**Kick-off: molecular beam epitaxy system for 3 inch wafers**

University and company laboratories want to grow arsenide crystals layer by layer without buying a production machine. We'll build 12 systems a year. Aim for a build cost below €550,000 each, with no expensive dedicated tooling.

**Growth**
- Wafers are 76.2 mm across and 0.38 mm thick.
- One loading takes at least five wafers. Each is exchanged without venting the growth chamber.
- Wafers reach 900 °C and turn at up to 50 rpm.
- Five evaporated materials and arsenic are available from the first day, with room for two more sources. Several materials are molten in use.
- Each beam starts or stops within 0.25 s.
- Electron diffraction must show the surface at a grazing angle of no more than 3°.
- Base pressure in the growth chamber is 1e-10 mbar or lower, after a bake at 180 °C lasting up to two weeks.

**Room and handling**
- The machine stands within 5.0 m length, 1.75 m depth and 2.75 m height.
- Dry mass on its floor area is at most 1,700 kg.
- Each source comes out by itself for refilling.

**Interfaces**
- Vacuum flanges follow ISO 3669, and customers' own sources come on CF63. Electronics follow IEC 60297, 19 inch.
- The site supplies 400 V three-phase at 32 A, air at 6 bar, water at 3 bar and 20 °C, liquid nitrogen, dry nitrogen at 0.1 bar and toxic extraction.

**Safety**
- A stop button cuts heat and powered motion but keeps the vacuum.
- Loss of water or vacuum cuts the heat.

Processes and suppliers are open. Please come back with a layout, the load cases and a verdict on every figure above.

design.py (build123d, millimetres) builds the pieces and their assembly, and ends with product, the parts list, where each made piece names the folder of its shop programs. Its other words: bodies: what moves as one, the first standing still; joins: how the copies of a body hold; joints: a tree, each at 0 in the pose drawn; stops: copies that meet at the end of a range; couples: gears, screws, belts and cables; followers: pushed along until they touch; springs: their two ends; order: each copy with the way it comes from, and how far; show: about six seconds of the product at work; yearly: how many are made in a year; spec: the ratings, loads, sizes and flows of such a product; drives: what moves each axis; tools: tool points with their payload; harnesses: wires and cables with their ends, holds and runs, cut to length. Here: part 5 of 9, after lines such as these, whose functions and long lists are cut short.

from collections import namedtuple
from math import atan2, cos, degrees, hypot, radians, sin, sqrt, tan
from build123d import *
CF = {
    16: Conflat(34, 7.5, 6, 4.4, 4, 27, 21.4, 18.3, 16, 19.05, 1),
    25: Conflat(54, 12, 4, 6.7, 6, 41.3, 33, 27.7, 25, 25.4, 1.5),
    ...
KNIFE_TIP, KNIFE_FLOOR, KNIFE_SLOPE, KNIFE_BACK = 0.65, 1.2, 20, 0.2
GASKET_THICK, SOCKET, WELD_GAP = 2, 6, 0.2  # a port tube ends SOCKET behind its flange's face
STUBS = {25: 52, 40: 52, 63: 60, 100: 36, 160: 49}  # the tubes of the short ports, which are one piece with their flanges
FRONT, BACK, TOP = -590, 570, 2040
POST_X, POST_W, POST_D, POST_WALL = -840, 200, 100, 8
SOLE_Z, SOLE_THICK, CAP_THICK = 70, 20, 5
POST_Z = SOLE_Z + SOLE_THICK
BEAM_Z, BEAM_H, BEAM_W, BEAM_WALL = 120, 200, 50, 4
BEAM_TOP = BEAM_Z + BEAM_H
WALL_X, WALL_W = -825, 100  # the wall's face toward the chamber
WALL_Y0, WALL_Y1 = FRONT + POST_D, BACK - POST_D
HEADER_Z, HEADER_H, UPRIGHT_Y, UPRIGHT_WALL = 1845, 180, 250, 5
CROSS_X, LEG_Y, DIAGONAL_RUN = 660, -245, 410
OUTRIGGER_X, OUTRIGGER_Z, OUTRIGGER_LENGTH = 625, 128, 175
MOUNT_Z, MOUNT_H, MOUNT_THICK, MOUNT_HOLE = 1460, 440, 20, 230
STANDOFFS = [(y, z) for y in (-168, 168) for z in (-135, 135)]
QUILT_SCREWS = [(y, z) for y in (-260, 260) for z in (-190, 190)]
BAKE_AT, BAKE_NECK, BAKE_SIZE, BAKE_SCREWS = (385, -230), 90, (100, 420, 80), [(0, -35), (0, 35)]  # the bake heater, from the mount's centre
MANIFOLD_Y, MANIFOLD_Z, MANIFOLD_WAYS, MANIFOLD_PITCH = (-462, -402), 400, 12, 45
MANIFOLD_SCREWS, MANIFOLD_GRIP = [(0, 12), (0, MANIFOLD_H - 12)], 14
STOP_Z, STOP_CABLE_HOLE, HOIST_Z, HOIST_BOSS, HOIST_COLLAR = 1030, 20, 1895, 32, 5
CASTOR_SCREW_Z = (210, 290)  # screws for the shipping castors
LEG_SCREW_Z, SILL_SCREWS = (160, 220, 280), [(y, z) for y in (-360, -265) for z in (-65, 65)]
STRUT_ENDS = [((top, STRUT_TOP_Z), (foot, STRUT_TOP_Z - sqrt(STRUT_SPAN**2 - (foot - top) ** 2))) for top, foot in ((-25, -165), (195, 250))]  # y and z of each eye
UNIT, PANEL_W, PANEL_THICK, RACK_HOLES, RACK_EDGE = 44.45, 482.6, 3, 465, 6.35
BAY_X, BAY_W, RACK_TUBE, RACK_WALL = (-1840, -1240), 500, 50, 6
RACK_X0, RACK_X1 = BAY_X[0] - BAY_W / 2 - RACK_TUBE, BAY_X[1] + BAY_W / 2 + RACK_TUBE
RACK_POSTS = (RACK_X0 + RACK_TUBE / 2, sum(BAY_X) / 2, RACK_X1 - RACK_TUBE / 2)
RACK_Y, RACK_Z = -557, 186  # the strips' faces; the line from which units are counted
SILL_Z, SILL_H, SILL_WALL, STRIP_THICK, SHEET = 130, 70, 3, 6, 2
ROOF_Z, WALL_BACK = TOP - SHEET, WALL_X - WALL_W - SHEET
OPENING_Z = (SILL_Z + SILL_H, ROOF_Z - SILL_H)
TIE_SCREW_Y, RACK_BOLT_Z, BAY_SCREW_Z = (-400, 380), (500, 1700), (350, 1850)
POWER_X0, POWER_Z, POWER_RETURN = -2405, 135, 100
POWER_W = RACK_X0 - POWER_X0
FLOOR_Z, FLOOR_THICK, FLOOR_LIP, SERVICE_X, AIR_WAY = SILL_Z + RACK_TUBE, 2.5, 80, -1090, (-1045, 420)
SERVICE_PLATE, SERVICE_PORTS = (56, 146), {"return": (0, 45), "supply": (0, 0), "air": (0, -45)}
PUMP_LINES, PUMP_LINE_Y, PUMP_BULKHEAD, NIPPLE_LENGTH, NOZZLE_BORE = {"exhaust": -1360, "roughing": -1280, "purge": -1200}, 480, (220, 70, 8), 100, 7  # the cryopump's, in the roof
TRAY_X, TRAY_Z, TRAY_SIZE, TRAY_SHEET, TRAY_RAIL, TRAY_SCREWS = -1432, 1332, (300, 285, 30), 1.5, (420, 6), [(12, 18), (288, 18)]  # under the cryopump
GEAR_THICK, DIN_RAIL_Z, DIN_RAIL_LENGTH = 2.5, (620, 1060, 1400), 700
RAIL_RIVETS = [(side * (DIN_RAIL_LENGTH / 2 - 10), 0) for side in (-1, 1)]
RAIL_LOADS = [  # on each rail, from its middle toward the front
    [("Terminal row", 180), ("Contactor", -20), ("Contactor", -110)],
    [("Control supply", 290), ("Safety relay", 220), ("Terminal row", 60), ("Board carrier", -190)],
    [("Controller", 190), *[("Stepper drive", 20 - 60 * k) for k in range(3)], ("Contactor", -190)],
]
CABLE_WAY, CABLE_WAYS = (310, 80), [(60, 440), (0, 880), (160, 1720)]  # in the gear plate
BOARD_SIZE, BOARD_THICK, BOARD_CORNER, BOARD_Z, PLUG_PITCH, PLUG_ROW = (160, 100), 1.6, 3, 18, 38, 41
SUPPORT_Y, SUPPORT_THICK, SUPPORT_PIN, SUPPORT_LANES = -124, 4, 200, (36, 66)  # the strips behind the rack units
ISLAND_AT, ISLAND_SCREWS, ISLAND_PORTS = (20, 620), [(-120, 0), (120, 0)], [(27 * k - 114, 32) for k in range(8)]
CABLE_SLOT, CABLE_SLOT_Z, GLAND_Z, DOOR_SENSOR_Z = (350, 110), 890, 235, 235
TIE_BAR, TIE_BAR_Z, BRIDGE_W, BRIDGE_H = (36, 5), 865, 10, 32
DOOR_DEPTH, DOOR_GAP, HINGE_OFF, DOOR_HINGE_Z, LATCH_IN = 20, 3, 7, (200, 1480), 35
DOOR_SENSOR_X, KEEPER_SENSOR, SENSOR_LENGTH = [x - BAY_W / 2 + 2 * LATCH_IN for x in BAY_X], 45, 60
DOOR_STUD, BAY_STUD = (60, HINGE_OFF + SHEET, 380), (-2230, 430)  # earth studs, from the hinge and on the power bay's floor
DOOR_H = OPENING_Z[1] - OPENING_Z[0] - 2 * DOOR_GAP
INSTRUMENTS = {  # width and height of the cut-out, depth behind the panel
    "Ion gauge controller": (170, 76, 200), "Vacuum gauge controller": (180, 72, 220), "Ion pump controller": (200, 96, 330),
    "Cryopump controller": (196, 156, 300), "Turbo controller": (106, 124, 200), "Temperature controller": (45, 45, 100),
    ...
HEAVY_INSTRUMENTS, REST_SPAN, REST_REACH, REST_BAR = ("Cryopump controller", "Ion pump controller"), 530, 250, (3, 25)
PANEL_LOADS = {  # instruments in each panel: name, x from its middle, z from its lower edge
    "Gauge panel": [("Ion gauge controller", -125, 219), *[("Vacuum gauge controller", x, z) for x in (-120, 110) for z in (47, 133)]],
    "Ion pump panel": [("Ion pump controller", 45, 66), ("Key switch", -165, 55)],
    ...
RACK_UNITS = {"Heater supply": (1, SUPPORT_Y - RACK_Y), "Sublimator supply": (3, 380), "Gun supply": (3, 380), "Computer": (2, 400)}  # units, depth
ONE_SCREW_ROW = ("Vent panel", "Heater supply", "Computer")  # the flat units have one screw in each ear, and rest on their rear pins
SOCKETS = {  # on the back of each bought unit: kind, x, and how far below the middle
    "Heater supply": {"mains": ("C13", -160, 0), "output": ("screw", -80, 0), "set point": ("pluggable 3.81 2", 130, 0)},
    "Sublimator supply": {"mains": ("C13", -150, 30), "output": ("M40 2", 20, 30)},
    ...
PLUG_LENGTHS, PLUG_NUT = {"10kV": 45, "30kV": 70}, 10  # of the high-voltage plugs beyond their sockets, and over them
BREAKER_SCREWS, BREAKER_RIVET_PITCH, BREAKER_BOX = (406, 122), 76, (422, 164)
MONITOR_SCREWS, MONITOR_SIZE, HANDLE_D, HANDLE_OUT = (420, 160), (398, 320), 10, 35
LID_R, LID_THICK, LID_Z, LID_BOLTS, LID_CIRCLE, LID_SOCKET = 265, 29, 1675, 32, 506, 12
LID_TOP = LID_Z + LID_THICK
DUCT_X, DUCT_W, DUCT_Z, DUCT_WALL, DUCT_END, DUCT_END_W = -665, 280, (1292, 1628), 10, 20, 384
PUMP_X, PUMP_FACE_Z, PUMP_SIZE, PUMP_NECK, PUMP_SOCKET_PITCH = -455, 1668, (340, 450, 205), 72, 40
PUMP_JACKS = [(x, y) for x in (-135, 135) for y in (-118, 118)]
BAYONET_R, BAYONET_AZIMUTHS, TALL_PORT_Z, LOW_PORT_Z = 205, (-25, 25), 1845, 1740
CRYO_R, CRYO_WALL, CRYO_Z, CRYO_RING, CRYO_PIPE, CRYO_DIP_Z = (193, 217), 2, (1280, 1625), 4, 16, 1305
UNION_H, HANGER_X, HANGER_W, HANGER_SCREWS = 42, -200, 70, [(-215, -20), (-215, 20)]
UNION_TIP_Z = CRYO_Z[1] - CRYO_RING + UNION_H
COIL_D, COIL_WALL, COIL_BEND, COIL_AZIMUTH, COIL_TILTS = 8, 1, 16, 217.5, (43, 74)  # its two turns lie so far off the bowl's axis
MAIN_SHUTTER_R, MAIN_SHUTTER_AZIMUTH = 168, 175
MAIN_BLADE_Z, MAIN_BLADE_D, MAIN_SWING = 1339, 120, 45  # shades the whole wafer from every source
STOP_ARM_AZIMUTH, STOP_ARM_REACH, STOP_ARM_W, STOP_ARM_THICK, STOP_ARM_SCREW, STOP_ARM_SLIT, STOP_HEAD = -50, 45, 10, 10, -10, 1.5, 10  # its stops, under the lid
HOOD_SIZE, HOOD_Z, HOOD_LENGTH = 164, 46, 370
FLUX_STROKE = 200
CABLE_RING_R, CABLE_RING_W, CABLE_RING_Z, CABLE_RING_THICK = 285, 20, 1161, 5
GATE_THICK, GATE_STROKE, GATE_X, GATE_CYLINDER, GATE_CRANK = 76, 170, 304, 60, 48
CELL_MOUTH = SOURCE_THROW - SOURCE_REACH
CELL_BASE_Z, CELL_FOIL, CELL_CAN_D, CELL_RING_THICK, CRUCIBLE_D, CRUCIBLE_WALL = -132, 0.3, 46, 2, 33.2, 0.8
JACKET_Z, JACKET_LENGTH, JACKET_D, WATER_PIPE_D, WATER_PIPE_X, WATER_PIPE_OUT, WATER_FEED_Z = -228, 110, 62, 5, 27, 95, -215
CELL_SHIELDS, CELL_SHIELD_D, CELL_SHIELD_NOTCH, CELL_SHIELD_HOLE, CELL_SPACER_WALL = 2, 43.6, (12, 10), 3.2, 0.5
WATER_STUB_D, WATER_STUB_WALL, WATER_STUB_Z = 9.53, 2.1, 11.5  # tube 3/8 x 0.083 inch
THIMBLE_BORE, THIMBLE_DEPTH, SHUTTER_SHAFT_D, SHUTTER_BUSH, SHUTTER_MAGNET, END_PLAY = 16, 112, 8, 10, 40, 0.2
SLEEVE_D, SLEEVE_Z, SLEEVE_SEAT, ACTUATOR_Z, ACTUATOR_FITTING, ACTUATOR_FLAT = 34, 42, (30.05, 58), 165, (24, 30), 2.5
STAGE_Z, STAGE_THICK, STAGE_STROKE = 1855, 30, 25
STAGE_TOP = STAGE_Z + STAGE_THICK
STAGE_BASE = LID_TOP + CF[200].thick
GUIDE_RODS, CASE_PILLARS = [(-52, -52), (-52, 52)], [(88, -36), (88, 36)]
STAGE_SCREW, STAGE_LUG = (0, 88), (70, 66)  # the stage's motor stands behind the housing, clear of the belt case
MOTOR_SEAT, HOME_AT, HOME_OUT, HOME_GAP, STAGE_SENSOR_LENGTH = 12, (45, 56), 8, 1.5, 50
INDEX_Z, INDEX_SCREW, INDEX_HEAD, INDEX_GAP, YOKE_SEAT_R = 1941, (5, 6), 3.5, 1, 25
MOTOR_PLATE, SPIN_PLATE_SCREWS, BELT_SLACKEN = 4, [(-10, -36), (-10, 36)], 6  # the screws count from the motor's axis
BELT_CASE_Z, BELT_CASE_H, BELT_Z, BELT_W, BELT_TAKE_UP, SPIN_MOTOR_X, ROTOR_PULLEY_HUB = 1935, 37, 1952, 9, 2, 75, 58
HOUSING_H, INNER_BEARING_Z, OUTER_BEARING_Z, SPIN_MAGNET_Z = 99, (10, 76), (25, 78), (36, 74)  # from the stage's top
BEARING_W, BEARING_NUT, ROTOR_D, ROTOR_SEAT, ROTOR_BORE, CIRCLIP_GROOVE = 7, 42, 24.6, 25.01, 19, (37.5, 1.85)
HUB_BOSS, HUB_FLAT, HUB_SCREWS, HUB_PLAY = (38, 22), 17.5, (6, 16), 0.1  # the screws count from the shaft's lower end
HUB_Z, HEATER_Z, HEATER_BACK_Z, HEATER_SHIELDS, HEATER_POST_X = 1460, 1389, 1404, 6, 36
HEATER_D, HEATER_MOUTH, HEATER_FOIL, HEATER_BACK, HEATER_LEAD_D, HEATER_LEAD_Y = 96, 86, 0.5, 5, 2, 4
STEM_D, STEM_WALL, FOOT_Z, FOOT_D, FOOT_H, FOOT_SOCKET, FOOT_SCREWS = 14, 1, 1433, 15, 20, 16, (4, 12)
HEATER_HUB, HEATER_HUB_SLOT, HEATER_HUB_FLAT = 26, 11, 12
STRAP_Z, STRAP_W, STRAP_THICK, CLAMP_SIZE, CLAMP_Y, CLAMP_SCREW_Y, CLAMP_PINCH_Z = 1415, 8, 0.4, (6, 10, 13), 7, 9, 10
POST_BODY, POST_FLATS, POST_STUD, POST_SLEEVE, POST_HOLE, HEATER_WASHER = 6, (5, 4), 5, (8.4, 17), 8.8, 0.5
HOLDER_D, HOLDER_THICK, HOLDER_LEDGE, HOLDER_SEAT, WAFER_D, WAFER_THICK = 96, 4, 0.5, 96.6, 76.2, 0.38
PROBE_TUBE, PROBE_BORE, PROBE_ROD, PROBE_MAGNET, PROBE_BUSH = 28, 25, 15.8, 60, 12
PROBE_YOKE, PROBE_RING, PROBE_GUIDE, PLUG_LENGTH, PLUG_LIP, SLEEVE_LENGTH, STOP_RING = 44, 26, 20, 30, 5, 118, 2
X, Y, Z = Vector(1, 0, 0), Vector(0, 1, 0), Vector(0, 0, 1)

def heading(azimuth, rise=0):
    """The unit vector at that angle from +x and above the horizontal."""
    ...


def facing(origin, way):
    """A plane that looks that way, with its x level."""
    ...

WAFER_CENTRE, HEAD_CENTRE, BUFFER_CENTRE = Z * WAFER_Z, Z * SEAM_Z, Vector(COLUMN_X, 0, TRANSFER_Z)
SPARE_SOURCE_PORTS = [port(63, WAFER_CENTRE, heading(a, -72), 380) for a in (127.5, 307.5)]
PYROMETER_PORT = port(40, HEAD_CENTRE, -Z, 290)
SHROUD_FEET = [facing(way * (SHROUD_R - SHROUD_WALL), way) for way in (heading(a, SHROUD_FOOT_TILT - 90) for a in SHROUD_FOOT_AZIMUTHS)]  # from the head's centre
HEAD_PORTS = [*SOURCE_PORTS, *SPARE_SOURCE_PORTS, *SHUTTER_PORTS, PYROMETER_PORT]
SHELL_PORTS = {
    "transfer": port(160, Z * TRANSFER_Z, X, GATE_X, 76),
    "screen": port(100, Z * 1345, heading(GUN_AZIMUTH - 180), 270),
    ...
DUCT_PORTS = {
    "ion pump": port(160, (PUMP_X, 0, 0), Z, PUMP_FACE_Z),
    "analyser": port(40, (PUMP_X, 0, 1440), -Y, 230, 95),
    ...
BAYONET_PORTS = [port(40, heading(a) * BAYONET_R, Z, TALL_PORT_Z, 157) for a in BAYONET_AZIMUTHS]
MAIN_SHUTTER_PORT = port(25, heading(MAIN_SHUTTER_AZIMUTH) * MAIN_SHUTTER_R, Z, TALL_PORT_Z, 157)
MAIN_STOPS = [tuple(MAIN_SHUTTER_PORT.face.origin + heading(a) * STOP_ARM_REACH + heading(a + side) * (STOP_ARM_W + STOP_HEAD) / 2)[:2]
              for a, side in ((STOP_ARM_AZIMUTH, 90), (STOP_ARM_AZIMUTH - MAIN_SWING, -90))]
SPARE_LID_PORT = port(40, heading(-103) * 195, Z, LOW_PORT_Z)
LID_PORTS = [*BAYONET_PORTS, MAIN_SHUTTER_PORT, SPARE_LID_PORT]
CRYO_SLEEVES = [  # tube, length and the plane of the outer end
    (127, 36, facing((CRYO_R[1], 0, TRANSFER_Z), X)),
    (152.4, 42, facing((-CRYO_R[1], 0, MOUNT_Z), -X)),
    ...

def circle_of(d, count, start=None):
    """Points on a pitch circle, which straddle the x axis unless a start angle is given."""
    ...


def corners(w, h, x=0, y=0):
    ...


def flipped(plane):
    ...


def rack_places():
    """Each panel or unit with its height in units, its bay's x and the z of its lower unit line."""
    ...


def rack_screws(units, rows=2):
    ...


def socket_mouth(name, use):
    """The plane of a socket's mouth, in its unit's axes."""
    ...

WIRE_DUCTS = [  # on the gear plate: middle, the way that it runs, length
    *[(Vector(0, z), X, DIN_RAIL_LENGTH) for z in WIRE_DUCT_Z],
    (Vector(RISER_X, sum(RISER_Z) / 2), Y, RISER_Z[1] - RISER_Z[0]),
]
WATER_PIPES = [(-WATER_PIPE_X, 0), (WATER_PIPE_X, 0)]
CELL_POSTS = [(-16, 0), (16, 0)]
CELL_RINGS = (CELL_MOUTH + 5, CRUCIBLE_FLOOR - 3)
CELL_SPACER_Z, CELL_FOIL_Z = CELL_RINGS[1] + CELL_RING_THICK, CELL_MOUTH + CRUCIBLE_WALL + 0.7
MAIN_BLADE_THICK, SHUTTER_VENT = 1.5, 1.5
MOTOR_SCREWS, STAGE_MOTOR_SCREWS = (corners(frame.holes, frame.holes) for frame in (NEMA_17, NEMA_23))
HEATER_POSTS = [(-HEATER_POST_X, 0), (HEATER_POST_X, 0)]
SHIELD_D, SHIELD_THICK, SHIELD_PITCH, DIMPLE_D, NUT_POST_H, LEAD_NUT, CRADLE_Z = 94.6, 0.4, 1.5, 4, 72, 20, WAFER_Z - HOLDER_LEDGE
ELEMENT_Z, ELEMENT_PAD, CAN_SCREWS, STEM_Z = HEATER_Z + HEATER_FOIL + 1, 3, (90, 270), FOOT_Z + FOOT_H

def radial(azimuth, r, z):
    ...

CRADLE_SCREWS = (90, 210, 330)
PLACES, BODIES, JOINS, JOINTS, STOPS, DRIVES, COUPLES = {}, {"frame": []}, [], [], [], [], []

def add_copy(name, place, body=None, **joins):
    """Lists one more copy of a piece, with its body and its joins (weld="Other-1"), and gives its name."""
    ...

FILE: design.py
class Steps(list):
    """The order in which one group goes together; way is the side from which a piece comes."""

    def step(self, copies, way=None, travel=60, **more):
        self.append({"put": list(copies), **({"from": tuple(way), "travel": travel} if way is not None else {}), **more})

    def put(self, name, places, way=None, travel=60, body=None, **joins):
        """One copy, or a list of copies that don't touch each other."""
        copies = [add_copy(name, place, body, **joins) for place in (places if isinstance(places, list) else [places])]
        self.step(copies, way, travel)
        return copies if isinstance(places, list) else copies[0]

    def unit(self, parts, place, way=None, travel=60):
        """The parts of one bought unit, as {piece: body}."""
        copies = [add_copy(name, place, body) for name, body in parts.items()]
        self.step(copies, way, travel)
        return copies

    def group(self, name, steps, way=None, travel=60, **more):
        self.append({"group": name, "steps": steps})
        self.step([f"@{name}"], way, travel, **more)

    def screws(self, name, plane, points=((0, 0),), z=0, body=None):
        """Screws whose heads bear at that height over the plane."""
        return self.put(name, [on(plane, x, y, z) for x, y in points], plane.z_dir, screw_length(name) + 1, body)

    def gasket(self, size, face, body=None):
        self.put(f"Gasket CF{size}", face, face.z_dir, 10, body)

    def bolts(self, size, face, name=None, grip=None, body=None, aside=0):
        """A flange's bolts; under an overhang each comes in by itself, from that far aside."""
        cf = CF[size]
        name = name or {16: "Cap screw M4x16", 25: "Hex bolt M6x20", 40: "Hex bolt M6x20", 200: "Hex bolt M8x35"}.get(size, "Hex bolt M8x30")
        points, grip = circle_of(cf.circle, cf.bolts), grip or cf.thick
        if not aside:
            return self.screws(name, face, points, grip, body)
        for x, y in points:
            outward = (face.x_dir * x + face.y_dir * y).normalized()
            self.step([add_copy(name, on(face, x, y, grip), body)], path=[tuple(face.z_dir * (screw_length(name) + 1)), tuple(outward * aside)])

    def mount(self, parts, p, travel=40, turn=0, **bolting):
        """Gasket, unit and bolts on a port."""
        self.gasket(p.size, p.face)
        copies = self.unit(parts if isinstance(parts, dict) else dict.fromkeys(parts), p.face.location * Rot(Z=turn), p.face.z_dir, travel)
        self.bolts(p.size, p.face, **bolting)
        return copies

    def weld_port(self, p, wall, tapped=True):
        """A port's tube, welded into the wall, and its flange."""
        if p.length == STUBS.get(p.size):
            return self.put(f"Port stub CF{p.size}", flipped(p.face), p.face.z_dir, 30, weld=wall)
        stub = self.put(f"Port tube {CF[p.size].tube}x{p.length}", p.face.offset(-SOCKET - p.length), p.face.z_dir, 60, weld=wall)
        return self.put(f"{'Tapped' if tapped else 'Bored'} flange CF{p.size}", flipped(p.face), p.face.z_dir, 30, weld=stub)


def screw_length(name):
    return int(name.rpartition("x")[2])


def on(plane, x=0, y=0, z=0):
    return plane.location * Pos(x, y, z)


def level(z, x=0, y=0):
    return Plane((x, y, z))


def joint(name, kind, at, axis, span=None, parent="frame", **more):
    """A joint that moves the body of the same name."""
    JOINTS.append({"name": name, "type": kind, "on": parent, "moves": name, "at": tuple(at), "axis": tuple(axis), **({"range": span} if span else {}), **more})


def stop(name, at, *between):
    STOPS.append({"joint": name, "at": at, "between": between})


def drive(name, by, rated, peak, speed, brake=False):
    DRIVES.append({"joint": name, "by": by, "rated": rated, "peak": peak, "speed": speed, "brake": brake})


MOUNT_FACE = facing((WALL_X + MOUNT_THICK, 0, MOUNT_Z), X)
MANIFOLDS = [facing((WALL_X + 6, y, MANIFOLD_Z), X) for y in MANIFOLD_Y]

def lay_frame(s):
    mid, wall, beam_y = BEAM_Z + BEAM_H / 2, WALL_X - WALL_W / 2, BACK + BEAM_W / 2
    post_y = (FRONT + POST_D / 2, BACK - POST_D / 2)
    sill = s.put("Wall sill", facing((wall, WALL_Y0, mid), Y))
    uprights = s.put("Wall upright", [Pos(wall, y, BEAM_TOP) for y in (-UPRIGHT_Y, UPRIGHT_Y)], Z, weld=sill)
    s.put("Wall tie bar", Pos(wall, 0, TIE_BAR_Z), X, weld=uprights)
    header = s.put("Wall header", facing((wall, WALL_Y0, HEADER_Z + HEADER_H / 2), Y), Z, weld=uprights)
    posts = [s.put(name, Pos(POST_X, y, POST_Z), way, weld=[sill, header]) for name, y, way in zip(("Front post", "Rear post"), post_y, (-Y, Y))]
    for post, y in zip(posts, post_y):
        s.put("Post sole", Pos(POST_X, y, SOLE_Z), -Z, weld=post)
        s.put("Post cap", Pos(POST_X, y, TOP - CAP_THICK), Z, weld=post)
        s.put("Hoist boss", facing((POST_X + POST_W / 2, y, HOIST_Z), X), X, weld=post)
    beam = s.put("Base beam", facing((RACK_X1 + CAP_THICK, beam_y, mid), X), Y, weld=posts[1])
    s.put("Beam cap", facing((RACK_X1, beam_y, mid), X), -X, weld=beam)
    s.put("Beam cap", facing((CROSS_X + BEAM_W / 2 - CAP_THICK, beam_y, mid), X), X, weld=beam)
    s.put("Base diagonal", Pos(WALL_X + DIAGONAL_RUN / 2, BACK - DIAGONAL_RUN / 2, mid) * Rot(Z=45) * Pos(0, BEAM_W / 2), heading(-45), weld=[sill, beam])
    s.put("Base gusset", facing((POST_X, BACK + 10, BEAM_TOP), -Y), Y, weld=[beam, posts[1]])
    cross = s.put("Cross member", facing((CROSS_X, BACK, mid), -Y), -Y, weld=beam)
    leg = s.put("Leg", Pos(CROSS_X, LEG_Y, POST_Z), -Y, weld=cross)
    s.put("Leg sole", Pos(CROSS_X, LEG_Y, SOLE_Z), -Z, weld=leg)
    s.put("Leg cap", Pos(CROSS_X, LEG_Y, BEAM_TOP - CAP_THICK), Z, weld=leg)
    s.put("Strut boss", [facing((CROSS_X - BEAM_W / 2, y, z), -X) for _, (y, z) in STRUT_ENDS], -X, weld=cross)
    s.put("Outrigger", Pos(OUTRIGGER_X, BACK + BEAM_W, OUTRIGGER_Z), Y, weld=beam)
    plate = s.put("Mount plate", MOUNT_FACE.offset(-MOUNT_THICK), X, weld=uprights)
    s.put("Chamber standoff", [on(MOUNT_FACE, *p) for p in STANDOFFS], X, weld=plate)
    s.put("Manifold plate", facing((WALL_X, WALL_Y0, MANIFOLD_Z), X), X, 100, weld=[posts[0], uprights[0]])
    sheet = s.put("Wall sheet", Pos(WALL_BACK, 0, MOUNT_Z), -X, weld=[sill, header])
    s.put("Earth stud", facing((WALL_BACK, 160, 760), -X), -X, weld=sheet)
    s.step([add_copy("Edge guard", facing((WALL_BACK, 0, CABLE_SLOT_Z), X), clamp=sheet)], in_place="wound")  # pushed on along the edge
    s.put("Post grommet", facing((POST_X - POST_W / 2, post_y[0] + POST_D / 4, STOP_Z), -X), -X, snap=posts[0])
    s.put("Levelling foot", [*[Pos(POST_X, y) for y in post_y], Pos(CROSS_X, LEG_Y)], -Z)
    s.put("Rear foot", Pos(OUTRIGGER_X, BACK + BEAM_W + OUTRIGGER_LENGTH - 25), -Z)
    s.put("Hoist ring", [facing((POST_X + POST_W / 2 + HOIST_COLLAR, y, HOIST_Z), X) for y in post_y], X)
    s.screws("Button screw M8x16", facing((POST_X, FRONT, 0), -Y), [(x, z) for x in (-40, 40) for z in CASTOR_SCREW_Z])
    s.screws("Button screw M6x12", facing((CROSS_X, LEG_Y - BEAM_W / 2, 0), -Y), [(0, z) for z in LEG_SCREW_Z])
    s.screws("Button screw M6x12", facing((WALL_X, 0, mid), X), SILL_SCREWS)
    s.put("Quilt wall", MOUNT_FACE, X, 140)
    s.put("Bake quilt", MOUNT_FACE.offset(SHEET), X, 140)
    s.put("Quilt screw", [on(MOUNT_FACE, *p, SHEET) for p in QUILT_SCREWS], X)
    heater = Plane(on(MOUNT_FACE, *BAKE_AT, -MOUNT_THICK - WALL_W))
    s.put("Bake heater", heater, X, 180)
    s.screws("Button screw M6x12", flipped(heater), BAKE_SCREWS, SHEET)
    for manifold in MANIFOLDS:
        s.put("Water manifold", manifold, X, 120)
        s.put("Cap screw M6x20", [on(manifold, *p, MANIFOLD_GRIP) for p in MANIFOLD_SCREWS], X)


TRAY_CORNER = Pos(TRAY_X, SUPPORT_Y + SUPPORT_THICK + TRAY_RAIL[1], TRAY_Z)


def lay_rack_frame():
    s, posts = Steps(), {}
    names = ("Rack left post", "Rack middle post", "Rack right post")
    rows = (FRONT + RACK_TUBE / 2, BACK - RACK_TUBE / 2)
    for k, (name, x) in enumerate(zip(names, RACK_POSTS)):
        for row, y in enumerate(rows):
            meets = []
            if k:
                meets = s.put("Rack sill", [facing((BAY_X[k - 1] - BAY_W / 2, y, z), X) for z in (SILL_Z + SILL_H / 2, ROOF_Z - SILL_H / 2)], X, weld=posts[k - 1, row])
            if row:
                meets += s.put("Rack tie", [facing((x, BACK - RACK_TUBE, z), -Y) for z in (SILL_Z + RACK_TUBE / 2, ROOF_Z - RACK_TUBE / 2)], Y, weld=posts[k, 0])
            posts[k, row] = s.put(name, Pos(x, y, POST_Z), (Y if row else X) if meets else None, weld=meets)
            s.put("Middle sole" if k == 1 else "Rack sole", Pos(x, y, SOLE_Z), -Z, weld=posts[k, row])
    for k, x in enumerate(BAY_X):
        for side in (-1, 1):
            s.put("Rack strip", Pos(x + side * RACK_HOLES / 2, RACK_Y + STRIP_THICK / 2, OPENING_Z[0]) * Rot(Z=90 - 90 * side), -Y, weld=posts[k + (side > 0), 0])
    floor = s.put("Cabinet floor", Pos(RACK_POSTS[1], 0, FLOOR_Z), -X, 1250, weld=["Rack tie-1", "Rack tie-5"])
    s.put("Service bulkhead", Plane((SERVICE_X, BACK - RACK_TUBE / 2, SILL_Z - SERVICE_PLATE[0] / 2), Z, -Y), -Z, 30, weld="Rack sill-7")
    lines, under = Steps(), level(ROOF_Z - PUMP_BULKHEAD[2], y=PUMP_LINE_Y)
    plate = lines.put("Pump bulkhead", on(under, PUMP_LINES["roughing"]), weld="Rack sill-8")
    lines.put("Bulkhead nipple", [on(under, PUMP_LINES[use]) for use in ("exhaust", "roughing")], Z, weld=plate)
    s.group("pump bulkhead", lines, -Y)
    for panel, _, x, z in rack_places():
        for unit, _, high in PANEL_LOADS.get(panel, ()):
            if unit in HEAVY_INSTRUMENTS:
                s.put("Instrument rest", Pos(x, FRONT + RACK_TUBE, z + high - INSTRUMENTS[unit][1] / 2), Y, weld=[posts[0, 0], posts[1, 0]])
    for k in (0, 1):
        s.put("Rack tie bar", Pos(RACK_POSTS[k], 0, TIE_BAR_Z), X, 100, weld=[posts[k, 0], posts[k, 1]])
    for x, way, tie in ((RACK_POSTS[1], X, "Rack tie-4"), (RACK_X1, -X, "Rack tie-6")):
        s.put("Supply support", Plane((x, SUPPORT_Y + SUPPORT_THICK / 2, 0), way, Z), way, weld=[floor, tie])
    s.put("Tray rail", TRAY_CORNER, Y, weld=["Supply support-1", "Supply support-2"])
    s.put("Earth stud", Pos(RACK_POSTS[0] + 80, -120, FLOOR_Z + FLOOR_THICK), Z, weld=floor)
    s.put("Door sensor", [facing((x, BACK - SHEET - 2, DOOR_SENSOR_Z), Y) for x in DOOR_SENSOR_X], -Y)
    s.put("Rack foot", [Pos(x + RACK_TUBE / 2 * (k == 1), y) for k, x in enumerate(RACK_POSTS) for y in rows], -Z)
    castor_screws = [RACK_POSTS[0], RACK_POSTS[1] - 25, RACK_POSTS[1] + 25, RACK_POSTS[2]]
    s.screws("Button screw M6x12", facing((0, FRONT, -70), -Y), [(x, z) for x in castor_screws for z in CASTOR_SCREW_Z])
    return s


def lay_drip_tray(s):
    tray = Steps()
    pan = tray.put("Drip tray", TRAY_CORNER)
    for x, way in ((-TRAY_SHEET, -X), (TRAY_SIZE[0], X)):
        tray.put("Drip tray end", TRAY_CORNER * Plane.YZ.offset(x).location, way, weld=pan)
    s.group("drip tray", tray, Y, 320)
    s.put("Button screw M5x10", [TRAY_CORNER * facing((x, TRAY_SHEET, z), Y).location for x, z in TRAY_SCREWS], Y, 11)


def load_panel(s, name, copy, face):
    """Clips the instruments into a panel; the face's origin lies on the middle of the panel's lower edge."""
    for unit, x, z in PANEL_LOADS[name]:
        s.put(unit, on(face, x, z), -Y, INSTRUMENTS[unit][2] + 40, snap=copy)


GEAR_FACE = facing((RACK_X0 - GEAR_THICK, 0, 0), -X)


def lay_power_bay(s):
    middle, shell, gear = POWER_X0 + POWER_W / 2, Steps(), Steps()
    front = shell.put("Power bay front", Pos(middle, FRONT, POWER_Z))
    spans = [shell.put(name, Pos(POWER_X0 + SHEET, 0, z), Y, 120, weld=front) for name, z in (("Power bay floor", POWER_Z), ("Power bay lintel", ROOF_Z))]
    back = shell.put("Power bay back", Pos(middle, BACK, POWER_Z), Y, 120, weld=spans)
    shell.put("Earth stud", Pos(*BAY_STUD, POWER_Z + SHEET), Z, weld=spans[0])
    shell.put("Latch keeper", facing((POWER_X0 + SHEET, FRONT + POWER_RETURN - 12.5, sum(OPENING_Z) / 2), X), X, weld=front)
    shell.put("Door sensor", facing((POWER_X0 + SHEET + 10, FRONT + POWER_RETURN + DOOR_GAP - 2, sum(OPENING_Z) / 2 + KEEPER_SENSOR), Y), Y, 70)
    shell.put("Supply gland", facing((middle, BACK, GLAND_Z), Y), Y, snap=back)
    s.group("power bay", shell, -X)
    s.screws("Button screw M6x12", facing((RACK_X0 - SHEET, 0, 0), -X), [(-y, z) for y in (FRONT + RACK_TUBE / 2, BACK - RACK_TUBE / 2) for z in BAY_SCREW_Z])
    plate = gear.put("Gear plate", GEAR_FACE.offset(-GEAR_THICK))
    rails = gear.put("DIN rail", [on(GEAR_FACE, 0, z) for z in DIN_RAIL_Z], -X)
    gear.put("Rail rivet", [on(GEAR_FACE, x, z, 1) for x, _ in RAIL_RIVETS for z in DIN_RAIL_Z], -X, 20)
    gear.step([add_copy("Cable way guard", on(GEAR_FACE, *at, -GEAR_THICK), clamp=plate) for at in CABLE_WAYS], in_place="wound")  # pushed on along the edge
    s.group("gear plate", gear, path=[(-100, 0, 0), (0, 0, TOP)])
    s.screws("Button screw M6x12", GEAR_FACE, [(-y, z) for y in TIE_SCREW_Y for z in (SILL_Z + RACK_TUBE / 2, ROOF_Z - RACK_TUBE / 2)])
    for at, way, _ in WIRE_DUCTS:
        s.put("Wiring duct" if way == X else "Riser duct", GEAR_FACE.location * Plane(at, way, Z).location, -X, 150, snap=plate)
    for rail, z, row in zip(rails, DIN_RAIL_Z, RAIL_LOADS):
        for name, x in row:
            s.put(name, on(GEAR_FACE, x, z), -X, 300, snap=rail)
    s.put("Interlock board", PLACES["Board carrier"][0] * Pos(Z=BOARD_Z), -X, 300, snap="Board carrier-1")
    load_panel(s, "Power bay front", front, facing((middle, FRONT, POWER_Z), -Y))
    s.put("Side stop button", facing((POWER_X0, FRONT + POWER_RETURN / 2, STOP_Z), -X), -X, snap=front)


def lay_racks(s):
    island = facing((WALL_BACK, *ISLAND_AT), -X)
    s.put("Valve island", island, -X, 100)
    s.screws("Button screw M5x10", flipped(island), ISLAND_SCREWS, SHEET)
    for name, units, x, z in rack_places():
        face, place = facing((x, RACK_Y - PANEL_THICK, z), -Y), Pos(x, RACK_Y, z)
        behind = {"Breaker panel": "Breaker row", "Monitor panel": "Monitor"}.get(name)
        if behind:
            panel, back = Steps(), Plane(on(face, 0, units * UNIT / 2, -PANEL_THICK))
            panel.put(name, place)
            panel.put(behind, back, Y)
            if behind == "Monitor":  # its screws go through the panel into the handles
                panel.put("Monitor handle", [on(back, side * MONITOR_SCREWS[0] / 2, 0, PANEL_THICK) for side in (-1, 1)], -Y)
                panel.screws("Button screw M5x10", flipped(back), corners(*MONITOR_SCREWS), SHEET)
            else:
                panel.screws("Button screw M5x10", back, corners(*BREAKER_SCREWS), PANEL_THICK)
            s.group(f"{name.lower()} {len(PLACES[name])}", panel, -Y, 120)
        else:
            copy = s.put(name, place, -Y, 480 if name in RACK_UNITS else 60)
        s.screws("Button screw M6x12", face, rack_screws(units, 1 if name in ONE_SCREW_ROW else 2))
        if name in PANEL_LOADS:
            load_panel(s, name, copy, face)
        for unit in (name, *[load[0] for load in PANEL_LOADS.get(name, ())]):
            for use, (kind, _, _) in SOCKETS.get(unit, {}).items():
                if kind in PLUG_LENGTHS:
                    s.put("Pump plug" if kind == "10kV" else "Gun plug", PLACES[unit][-1] * socket_mouth(unit, use).location, Y, 20)


def lay_door(s, name, piece, grip, hinge, opening, jamb, swing):
    """A cabinet door with its two hinges and its quarter-turn latch; hinge is the door's own plane."""
    outward, latch = -hinge.y_dir, Plane(hinge.from_local_coords((opening - LATCH_IN, HINGE_OFF, DOOR_H / 2)), hinge.x_dir, -hinge.y_dir)
    leaf = Steps()
    door = leaf.put(piece, hinge, body=name)
    leaf.put("Earth stud", facing(hinge.from_local_coords(DOOR_STUD), -outward), -outward, body=name, weld=door)
    for z in DOOR_HINGE_Z:
        leaf.step([add_copy("Hinge pin leaf", on(hinge, z=z), weld=jamb), add_copy("Hinge socket leaf", on(hinge, z=z), name, weld=door)], outward, 30)
    leaf.step([add_copy("Latch housing", latch, name, snap=door), add_copy("Latch spindle", latch, f"{name} latch")], outward, 70)
    s.group(name, leaf, outward, 80)
    s.put("Latch cam", latch.offset(-grip), -outward, 50, f"{name} latch", press=BODIES[f"{name} latch"][0])
    joint(f"{name} latch", "hinge", latch.origin, latch.z_dir, [0, 90], name)
    joint(name, "hinge", hinge.origin, -Z, [0, swing], after={f"{name} latch": 90}, holds_by="hand")


def lay_chamber():
    s = Steps()
    shell = s.put("Chamber shell", Pos(HEAD_CENTRE))
    s.put("Chamber flange", Pos(Z=LID_Z), Z, weld=shell)
    head = s.put("Chamber head", Pos(HEAD_CENTRE), -Z, weld=shell)
    bottom = s.put("Duct bottom", Pos(DUCT_X, 0, DUCT_Z[0]), -X, weld=shell)
    front = s.put("Duct front", facing((DUCT_X, DUCT_WALL - DUCT_W / 2, MOUNT_Z), -Y), -Y, weld=[shell, bottom])
    back = s.put("Duct back", facing((DUCT_X, DUCT_W / 2, MOUNT_Z), -Y), Y, weld=[shell, bottom])
    top = s.put("Duct top", Pos(DUCT_X, 0, DUCT_Z[1] - DUCT_WALL), -X, 500, weld=[shell, front, back])
    s.put("Duct rib", facing((DUCT_X, -DUCT_W / 2, DUCT_Z[1]), -Y), -Y, weld=front)
    s.put("Duct rib", facing((DUCT_X, DUCT_W / 2 + 8, DUCT_Z[1]), -Y), Y, weld=back)
    end_face = facing((DUCT_X, 0, MOUNT_Z), X)
    end = s.put("Duct end plate", end_face.offset(-DUCT_END), -X, weld=[bottom, front, back, top])
    s.put("Tie bridge", [Plane((DUCT_X - DUCT_END / 2, DUCT_END_W / 2, MOUNT_Z + z), Z, Y) for z in (-115, 115)], Y, weld=end)
    s.put("Earth stud", facing((DUCT_X + 50, DUCT_W / 2, MOUNT_Z - 68), Y), Y, weld=back)
    s.put("Cable ring", Pos(Z=CABLE_RING_Z), -Z, 150, weld=head)
    for p in HEAD_PORTS:
        s.weld_port(p, head)
    for name, p in SHELL_PORTS.items():
        s.weld_port(p, shell, name != "transfer")
    for (name, p), wall in zip(DUCT_PORTS.items(), (top, front, back, back, end)):
        s.weld_port(p, wall, name != "cryopump")
    s.put("Pump jack block", [Pos(PUMP_X + x, y, DUCT_Z[1]) for x, y in PUMP_JACKS], Z, weld=top)
    liner = Steps()
    shroud = liner.put("Source shroud", Pos(HEAD_CENTRE))
    liner.put("Shroud coil", Pos(HEAD_CENTRE) * Rot(Z=COIL_AZIMUTH), -Z, 180, weld=[shroud, head])  # along both turns, and round each leg outside the head
    for foot in SHROUD_FEET:
        liner.put("Shroud foot", Pos(HEAD_CENTRE) * foot.location, foot.z_dir, weld=shroud)
    s.group("source shroud", liner, Z, 720)
    return s, end_face


def lay_shutter(s, name, face, shaft, blade_plane, swing, seconds):
    """A drive on its port. The magnets couple through the thimble's wall, and both rotors count as one body"""
    out, d, rotor, motor = face.z_dir, Steps(), Steps(), Steps()
    housing = d.put("Shutter housing", face)
    d.put("Shutter bush", on(face, z=THIMBLE_DEPTH - SHUTTER_BUSH), -out, 130, press=housing)
    spindle = rotor.put(shaft, Plane(face.origin, blade_plane.x_dir, out), body=name)
    rotor.put("Shutter inner magnet", face, out, 110, name, weld=spindle)
    d.group(f"{name} rotor", rotor, -out, 130)
    d.put("Shutter collar bush", on(face, z=KNIFE_FLOOR), -out, (face.origin - blade_plane.origin).length + 20, press=housing)
    d.put("Shutter sleeve", on(face, z=SLEEVE_Z), out, 120, press=housing)
    actuator = motor.unit({"Shutter actuator case": None, "Shutter actuator shaft": name}, on(face, z=ACTUATOR_Z))
    motor.put("Shutter outer magnet", on(face, z=60), -out, 30, name, glue=actuator[1])
    d.group(f"{name} actuator", motor, out, 130)
    d.screws("Set screw M4x4", Plane(face.from_local_coords((-14.975 - 4, 0, ACTUATOR_Z + 5)), z_dir=-face.x_dir))
    s.gasket(25, face)
    s.group(f"{name} drive", d, out, (face.origin - blade_plane.origin).length + 10)
    s.bolts(25, face, aside=5)
    joint(name, "hinge", face.origin, -out, [0, swing])
    drive(name, actuator, 0.12, 0.15, round(swing / seconds))
    return spindle


def lay_blade(s, name, blade, plane, thick):
    """From inside; in service through the manipulator's port."""
    s.put(blade, plane, -plane.z_dir, 20, name)
    s.put("Blade screw", flipped(plane).offset(thick), -plane.z_dir, 11, name)


def lay_lid():
    s, tank, inlet = Steps(), Steps(), Steps()
    lid = s.put("Chamber lid", Pos(Z=LID_Z))
    for p in LID_PORTS:
        s.weld_port(p, lid)
    shutter, blade = "main shutter", Plane(MAIN_SHUTTER_PORT.face.offset(MAIN_BLADE_Z - TALL_PORT_Z).origin, -heading(MAIN_SHUTTER_AZIMUTH), Z)
    shaft = lay_shutter(s, shutter, MAIN_SHUTTER_PORT.face, "Main shutter shaft", blade, MAIN_SWING, 0.6)
    under = Plane(blade.offset(LID_Z - 1 - STOP_ARM_THICK - MAIN_BLADE_Z).origin, heading(STOP_ARM_AZIMUTH), Z)
    arm = s.put("Shutter stop arm", under, -Z, 340, shutter, clamp=shaft)
    s.screws("Cap screw M4x16", facing(under.from_local_coords((STOP_ARM_SCREW, -STOP_ARM_W / 2 - 2, STOP_ARM_THICK / 2)), -under.y_dir), body=shutter)
    for end, head in zip((0, MAIN_SWING), s.put("Vented screw M6x10", [flipped(level(LID_Z, x, y)) for x, y in MAIN_STOPS], -Z, 11)):
        stop(shutter, end, arm, head)
    floor = tank.put("Cryopanel floor ring", Pos(Z=CRYO_Z[0]))
    shells = [tank.put(f"Cryopanel {side} shell", Pos(Z=CRYO_Z[0] + CRYO_RING), Z, 360, weld=floor) for side in ("inner", "outer")]
    for d, length, end in CRYO_SLEEVES:
        tank.put(f"Port tube {d}x{length}", end.offset(-length), end.z_dir, weld=shells)
    roof = tank.put("Cryopanel roof", Pos(Z=CRYO_Z[1] - CRYO_RING), Z, weld=shells)
    seats = [on(p.face, z=CRYO_Z[1] - CRYO_RING - TALL_PORT_Z) for p in BAYONET_PORTS]
    union = inlet.put("Face seal union", seats[0], weld=roof)
    inlet.put("Cryopanel dip pipe", on(BAYONET_PORTS[0].face, z=CRYO_DIP_Z - TALL_PORT_Z), -Z, weld=union)
    tank.group("nitrogen inlet", inlet, Z, 340)
    tank.put("Face seal union", seats[1], Z, weld=roof)
    tank.put("Cryopanel hanger", Pos(Z=CRYO_Z[1]), Z, weld=roof)
    s.group("cryopanel", tank, -Z, 350)
    s.put("Vented bolt M6x12", [flipped(level(LID_Z - SHEET, x, y)) for x, y in HANGER_SCREWS], -Z, 13)
    for p in BAYONET_PORTS:
        s.put("Face seal gasket", on(p.face, z=UNION_TIP_Z - TALL_PORT_Z), Z, 200)
        s.mount(["Nitrogen bayonet"], p, 210)
    s.mount(["Burst disc"], SPARE_LID_PORT)
    lay_blade(s, shutter, "Main shutter blade", blade, MAIN_BLADE_THICK)
    return s


def lay_holder(place, body, seat):
    s = Steps()
    holder = s.put("Wafer holder", place, body=body, rests=seat)
    wafer = s.put("Wafer", place * Pos(Z=HOLDER_LEDGE), Z, 10, body, rests=holder)
    s.put("Backing disc", place * Pos(Z=HOLDER_LEDGE + WAFER_THICK), Z, 10, body, rests=wafer)
    return s


def lay_element():
    s, body = Steps(), "stage lift"
    s.put("Heater element", Pos(Z=ELEMENT_Z), body=body)
    for name, z, way in (("Contact washer", ELEMENT_PAD, Z), ("Heater post", 0, Z), ("Contact washer", -HEATER_WASHER, -Z), ("Heater washer", -2 * HEATER_WASHER, -Z)):
        s.put(name, [Pos(x, y, ELEMENT_Z + z) for x, y in HEATER_POSTS], way, 10, body)
    s.put("Heater nut", [flipped(level(ELEMENT_Z - 2 * HEATER_WASHER, x, y)) for x, y in HEATER_POSTS], -Z, 10, body)
    return s


def lay_heater():
    s, body = Steps(), "stage lift"
    s.put("Heater can", Pos(Z=HEATER_Z), body=body)
    s.put("Heater insulator", Pos(Z=HEATER_Z + HEATER_FOIL), Z, body=body)
    s.group("element", lay_element(), Z)
    s.put("Heater insulator", Pos(Z=ELEMENT_Z + ELEMENT_PAD), Z, body=body)
    s.put("Post sleeve", [Pos(x, y, ELEMENT_Z + ELEMENT_PAD) for x, y in HEATER_POSTS], Z, body=body)
    for k in range(HEATER_SHIELDS):
        s.put("Heater shield", Pos(Z=ELEMENT_Z + ELEMENT_PAD + 1 + k * SHIELD_PITCH) * Rot(Z=180 * k), Z, body=body)
    s.put("Heater back", Pos(Z=HEATER_BACK_Z), Z, body=body)
    for azimuth in CAN_SCREWS:
        s.screws("Heater screw M3x8", radial(azimuth, HEATER_D / 2, HEATER_BACK_Z + HEATER_BACK / 2), body=body)
    return s


def lay_rotary_drive():
    """The pulley drags the shaft through the housing's wall by its magnets, and both count as one body"""
    s, inner, outer, top, lift, spin = Steps(), Steps(), Steps(), level(STAGE_TOP), "stage lift", "wafer rotation"
    housing = s.put("Rotary housing", top, body=lift)
    shaft = inner.put("Rotor shaft", top, body=spin)
    inner.put("Spin inner magnet", top, Z, 80, spin, weld=shaft)
    for z, way, travel in zip(INNER_BEARING_Z, (-Z, Z), (480, 20)):
        inner.step([add_copy("Rotor bearing inner", on(top, z=z), spin, press=shaft), add_copy("Rotor bearing outer", on(top, z=z), lift)], way, travel)
    s.group("inner rotor", inner, -Z, 100)
    s.put("Bearing nut", on(top, z=INNER_BEARING_Z[0] - 7), -Z, 480, lift)
    pulley = outer.put("Rotor pulley", on(top, z=OUTER_BEARING_Z[0]), body=spin)
    outer.put("Spin outer magnet", top, Z, body=spin)
    outer.put("Index screw", radial(90, YOKE_SEAT_R + INDEX_SCREW[1], INDEX_Z), Y, 10, spin)
    outer.screws("Set screw M4x4", radial(-90, YOKE_SEAT_R + 4, INDEX_Z), body=spin)
    for z, way in zip(OUTER_BEARING_Z, (-Z, Z)):
        outer.step([add_copy("Pulley bearing inner", on(top, z=z), lift, press=housing), add_copy("Pulley bearing outer", on(top, z=z), spin, press=pulley)], way, 20)
    s.group("outer rotor", outer, Z, 90)
    s.put("Circlip", on(top, z=OUTER_BEARING_Z[1] + BEARING_W), Z, 30, lift, snap=housing)
    return s


def lay_manipulator():
    s, plate, lid, lift, spin = Steps(), Steps(), Steps(), "stage lift", "wafer rotation"
    top, crown, case_top = level(STAGE_TOP), level(STAGE_TOP + HOUSING_H), BELT_CASE_Z + BELT_CASE_H
    flange = s.put("Stage flange", Pos(Z=LID_TOP))
    s.put("Stage bellows", Pos(Z=STAGE_BASE), Z, weld=flange)
    rods = s.put("Stage guide rod", [Pos(x, y, STAGE_BASE) for x, y in GUIDE_RODS], Z, 150)
    s.put("Stage nut post", Pos(*STAGE_SCREW, STAGE_BASE), Z, 150)
    s.put("Home post", Pos(*HOME_AT, STAGE_BASE), Z, 150)
    follower = s.put("Stage lead nut", Pos(*STAGE_SCREW, STAGE_BASE + NUT_POST_H - LEAD_NUT), Z, 100)
    table = plate.put("Stage plate", Pos(Z=STAGE_Z), body=lift)
    bushes = plate.put("Stage bush", [Pos(x, y, STAGE_Z) for x, y in GUIDE_RODS], -Z, body=lift, press=table)
    s.group("stage plate", plate, Z, 100)  # the bellows' upper rim is then welded to the plate, as its spring seat
    clips = [s.put("Stage circlip", on(top, *p), Z, 30, snap=rod) for p, rod in zip(GUIDE_RODS, rods)]
    motor = s.unit({"Stage motor case": lift, "Stage lead screw": "stage screw"}, on(top, *STAGE_SCREW, -MOTOR_SEAT), Z, 110)
    s.screws("Cap screw M4x25", flipped(level(STAGE_Z, *STAGE_SCREW)), STAGE_MOTOR_SCREWS, body=lift)
    s.put("Stage sensor", Pos(*HOME_AT, STAGE_Z - HOME_OUT), Z, body=lift)
    s.gasket(63, top, lift)
    s.group("rotary drive", lay_rotary_drive(), Z, 480)
    s.bolts(63, top, "Cap screw M8x30", body=lift)
    s.put("Case pillar", [on(top, *p) for p in CASE_PILLARS], Z, body=lift)
    s.put("Belt case", Pos(Z=BELT_CASE_Z), Z, body=lift)
    s.screws("Cap screw M6x45", level(case_top), CASE_PILLARS, body=lift)
    seat = level(case_top, SPIN_MOTOR_X)
    lid.put("Spin motor plate", seat, body=lift)
    spinner = lid.unit({"Spin motor case": lift, "Spin motor shaft": "spin motor"}, seat.offset(MOTOR_PLATE), Z)
    lid.screws("Button screw M3x8", flipped(seat), MOTOR_SCREWS, body=lift)
    wheel = lid.put("Motor pulley", Pos(SPIN_MOTOR_X, 0, BELT_Z), -Z, body="spin motor")
    lid.screws("Set screw M3x6", facing((SPIN_MOTOR_X - 2.5 - 6, 0, BELT_Z + BELT_W + 3), -X), body="spin motor")
    s.group("spin drive", lid, Z, 30)
    s.screws("Button screw M4x10", seat, SPIN_PLATE_SCREWS, MOTOR_PLATE, lift)
    belt = add_copy("Spin belt", Pos(Z=BELT_Z), lift)
    s.step([belt], in_place="wound")  # an endless belt, laid round both pulleys while the motor's plate is slid in
    s.put("Stage sensor", radial(90, YOKE_SEAT_R + INDEX_SCREW[1] + INDEX_HEAD + INDEX_GAP, INDEX_Z), Y, body=lift)  # finds the turn at which the cradle's windows face the fork
    stem = Steps()
    feedthrough = stem.put("Heater feedthrough", crown, body=lift)
    pipe = stem.put("Heater stem", Pos(Z=STEM_Z), -Z, 620, lift, weld=feedthrough)
    stem.put("Lead insulator", Pos(Z=STEM_Z), -Z, 620, lift)
    stem.put("Stem foot", Pos(Z=FOOT_Z), -Z, 70, lift, weld=pipe)
    s.gasket(16, crown, lift)
    s.group("heater stem", stem, Z, 660)
    s.bolts(16, crown, body=lift, aside=8)
    s.put("Cradle hub", Pos(Z=HUB_Z), -Z, 100, spin)
    s.screws("Heater screw M3x8", radial(-90, HUB_FLAT, HUB_Z), [(0, z) for z in HUB_SCREWS], body=spin)
    for turn in (0, 180):
        link = Steps()
        link.put("Lead clamp", Pos(Z=STRAP_Z + STRAP_THICK) * Rot(Z=turn), body=lift)
        link.put("Heater strap", Pos(Z=STRAP_Z) * Rot(Z=turn), -Z, 10, lift)
        link.screws("Heater screw M3x5", facing(radial(90 + turn, CLAMP_SCREW_Y, STRAP_Z).origin, -Z), body=lift)
        s.group(f"strap at {turn}", link, -Z, 40)
        s.screws("Heater screw M3x8", radial(90 + turn, HEATER_LEAD_Y + HEATER_LEAD_D / 2 + 8, STRAP_Z + STRAP_THICK + CLAMP_PINCH_Z), body=lift)
    s.group("heater", lay_heater(), -Z, 65)
    s.screws("Heater screw M3x8", radial(0, HEATER_HUB_FLAT, FOOT_Z), [(0, z) for z in FOOT_SCREWS], body=lift)
    for x, y in HEATER_POSTS:
        for name, z in (("Heater washer", 0), ("Heater nut", HEATER_WASHER)):
            s.step([add_copy(name, Pos(x, y, STRAP_Z + STRAP_THICK + z), lift)], path=[(0, 0, POST_STUD), (x, y, 0)])
    cradle = s.put("Cradle", Pos(Z=CRADLE_Z), -Z, 100, spin)
    for azimuth in CRADLE_SCREWS:
        s.screws("Heater screw M3x8", radial(azimuth, 58, HUB_Z - 4), body=spin)
    s.group("stage holder", lay_holder(Pos(Z=CRADLE_Z), spin, cradle), path=[(0, 0, 6), (130, 0, 0)])
    joint(lift, "slide", (0, 0, STAGE_Z), Z, [-STAGE_STROKE, 0])
    joint("stage screw", "hinge", (*STAGE_SCREW, STAGE_TOP), Z, parent=lift)
    joint(spin, "hinge", (0, 0, STAGE_TOP), Z, parent=lift)
    joint("spin motor", "hinge", (SPIN_MOTOR_X, 0, case_top), Z, parent=lift)
    stop(lift, 0, bushes[0], clips[0])
    stop(lift, -STAGE_STROKE, bushes[0], rods[0])
    COUPLES.append({"follows": "stage screw", "drive": lift, "ratio": 180, "between": [motor[1], follower], "unit": True})
    COUPLES.append({"follows": "spin motor", "drive": spin, "between": [wheel, "Rotor pulley-1"], "belt": belt})
    drive(lift, motor, 700, 900, 5, brake=True)  # the brake is the screw, which locks itself
    drive(spin, spinner, 1, 1.6, 360)
    return s

def lay_cell(name, face):
    s, heater, jacket, out = Steps(), Steps(), Steps(), face.z_dir
    flange = s.put("Cell flange", face)
    posts = s.put("Cell post", [on(face, x, y, CELL_BASE_Z) for x, y in CELL_POSTS], -out, 20)
    base = below = s.put("Cell base", on(face, z=CELL_BASE_Z), -out, 20, weld=posts)
    for k in range(1, CELL_SHIELDS + 1):
        below = s.put("Cell shield", on(face, z=CELL_BASE_Z - k * SHIELD_PITCH) * Rot(Z=180 * k), -out, 20, weld=below)  # laser spots in its dimples
    spacer = s.put("Cell spacer", on(face, z=CELL_SPACER_Z), -out, 20, weld=base)
    leads = s.put("Power feedthrough", face, out, 170, weld=flange)
    s.put("Cell thermocouple", face, out, 190, weld=flange)
    seat = heater.put("Filament ring", on(face, z=CELL_RINGS[0]))
    heater.put("Cell inner foil", on(face, z=CELL_RINGS[0] + CELL_RING_THICK), out)
    heater.put("Filament ring", on(face, z=CELL_RINGS[1]), out, rests=spacer)
    heater.step([add_copy("Cell filament", face, weld=leads)], in_place="threaded")
    s.group(f"{name} heater", heater, -out)
    s.put("Cell outer foil", on(face, z=CELL_FOIL_Z), -out, 120, weld=base)
    sleeve = jacket.put("Jacket sleeve", on(face, z=JACKET_Z))
    jacket.put("Jacket tube", on(face, z=JACKET_Z), -out, 120, weld=sleeve)
    outlet = jacket.put("Water pipe", on(face, *WATER_PIPES[0], JACKET_Z + JACKET_LENGTH - 5), out, weld=[sleeve, flange])
    inlet = jacket.put("Water feed pipe", on(face, *WATER_PIPES[1], WATER_FEED_Z), out, 120, weld=[sleeve, flange])
    s.group(f"{name} jacket", jacket, -out, 350)
    for at, pipe in zip(WATER_PIPES, (outlet, inlet)):
        s.put("Water stub", on(face, *at, WATER_STUB_Z), out, 90, weld=[flange, pipe])
    s.put("Crucible", on(face, z=CELL_MOUTH), -out, 110, rests=seat)
    return s


def lay_gate(s, name, plane, way):
    """A gate valve between its two gaskets; plane is its own."""
    near, far = (plane, plane.offset(GATE_THICK)) if way.dot(plane.z_dir) > 0 else (flipped(plane.offset(GATE_THICK)), flipped(plane))
    s.gasket(160, near)
    valve = s.unit({"Gate valve body": None, "Gate valve plate": name}, plane, way, 30)
    s.bolts(160, flipped(near), aside=12)
    s.gasket(160, far)
    joint(name, "slide", plane.offset(GATE_THICK / 2).origin, plane.y_dir, [0, GATE_STROKE])
    stop(name, 0, valve[1], valve[0])
    stop(name, GATE_STROKE, valve[1], valve[0])
    drive(name, valve, 1100, 1170, 60, brake=True)  # bore 50 at 6 bar; the brake is the toggles that lock it shut
    return far


def lay_instruments(s):
    window = {"name": "Hex bolt M8x50", "grip": 2 * CF[63].thick}
    s.mount(["Viewport frame", "Viewport glass"], SHELL_PORTS["view"], turn=90, **window)
    s.mount(["Viewport frame", "Viewport glass"], SHELL_PORTS["side view"], **window)
    s.mount(["Screen frame", "Screen glass"], SHELL_PORTS["screen"], name="Hex bolt M8x50", grip=2 * CF[100].thick)
    s.mount(["Pyrometer port frame"], PYROMETER_PORT)
    for p in (SHELL_PORTS["spare"], *SPARE_SOURCE_PORTS):
        s.mount(["Blank flange CF63"], p)
    s.mount(["Roughing valve"], SHELL_PORTS["roughing"], aside=15)
    s.mount(["Electron gun"], SHELL_PORTS["gun"], aside=25)
    flux = SHELL_PORTS["flux"]
    joint("flux gauge", "slide", flux.face.origin, -flux.face.z_dir, [0, FLUX_STROKE])
    drive("flux gauge", s.mount({"Flux gauge drive": None, "Flux gauge head": "flux gauge"}, flux, 100, aside=10), 250, 290, 50)
    s.mount(["Gas analyser probe", "Gas analyser case"], DUCT_PORTS["analyser"], 120, aside=60)
    s.mount(["Ion gauge"], DUCT_PORTS["gauge"], 70, aside=10)
    s.mount(["Sublimator"], DUCT_PORTS["sublimator"], 300)
    s.screws("Hex bolt M10x60", level(PUMP_FACE_Z + PUMP_NECK - 6.4, PUMP_X), PUMP_JACKS)
    s.mount(["Ion pump"], DUCT_PORTS["ion pump"], 450, aside=15)
    cryo = DUCT_PORTS["cryopump"].face
    seat = lay_gate(s, "pump gate", Plane(cryo.origin, -cryo.x_dir, cryo.z_dir), -X)
    s.put("Cryopump", cryo.offset(GATE_THICK), -X)
    s.bolts(160, seat, aside=20)
    face, hood = SHELL_PORTS["screen"].face, Steps()
    end = face.offset(HOOD_Z + SHEET + HOOD_LENGTH)
    collar = hood.put("Hood collar", face)
    front = hood.put("Hood front", face.offset(HOOD_Z), face.z_dir, weld=collar)
    halves = [hood.put("Hood half", on(face, z=HOOD_Z + SHEET) * Rot(Z=turn), face.x_dir * side, 100, weld=front) for turn, side in ((0, 1), (180, -1))]
    hood.put("Hood end", end, face.z_dir, weld=halves)
    hood.put("Screen camera", end, -face.z_dir, 430)
    hood.screws("Button screw M4x10", end, [(-18, 0), (18, 0)], SHEET)
    s.group("camera hood", hood, face.z_dir)
    s.screws("Set screw M5x8", Plane(face.from_local_coords((0, CF[100].outside / 2 + 8, 2 * CF[100].thick - 7))))


def lay_probe_rod(name, body, end, magnet_at, bushes):
    """A probe's inner rod with its magnet and slide bushes; end is the plane of its tool end, and places count from there."""
    s = Steps()
    rod = s.put(name, end, body=body)
    s.put("Probe inner magnet", on(end, z=magnet_at), end.z_dir, 150, body, weld=rod)
    s.put("Probe slide bush", on(end, z=bushes[0]), end.z_dir, 60, body, snap=rod)
    for z in bushes[1:]:
        s.put("Probe slide bush", on(end, z=z), -end.z_dir, z + 30, body, snap=rod)
    return s


def fill_carriage(s, carriage, body, middle, length):
    """Two magnet rings and two bushes in a probe's outer carriage; it drags the rod through the tube's wall, and both count as one body"""
    inner = f"Probe inner magnet-{len(PLACES['Probe inner magnet'])}"
    for side in (middle, flipped(middle)):
        s.put("Probe outer magnet", on(side, z=PROBE_MAGNET / 2 - PROBE_RING), side.z_dir, 70, body, glue=carriage, magnet=inner)
        s.put("Carriage bush", on(side, z=length / 2 - PROBE_BUSH), side.z_dir, 30, body, snap=carriage)
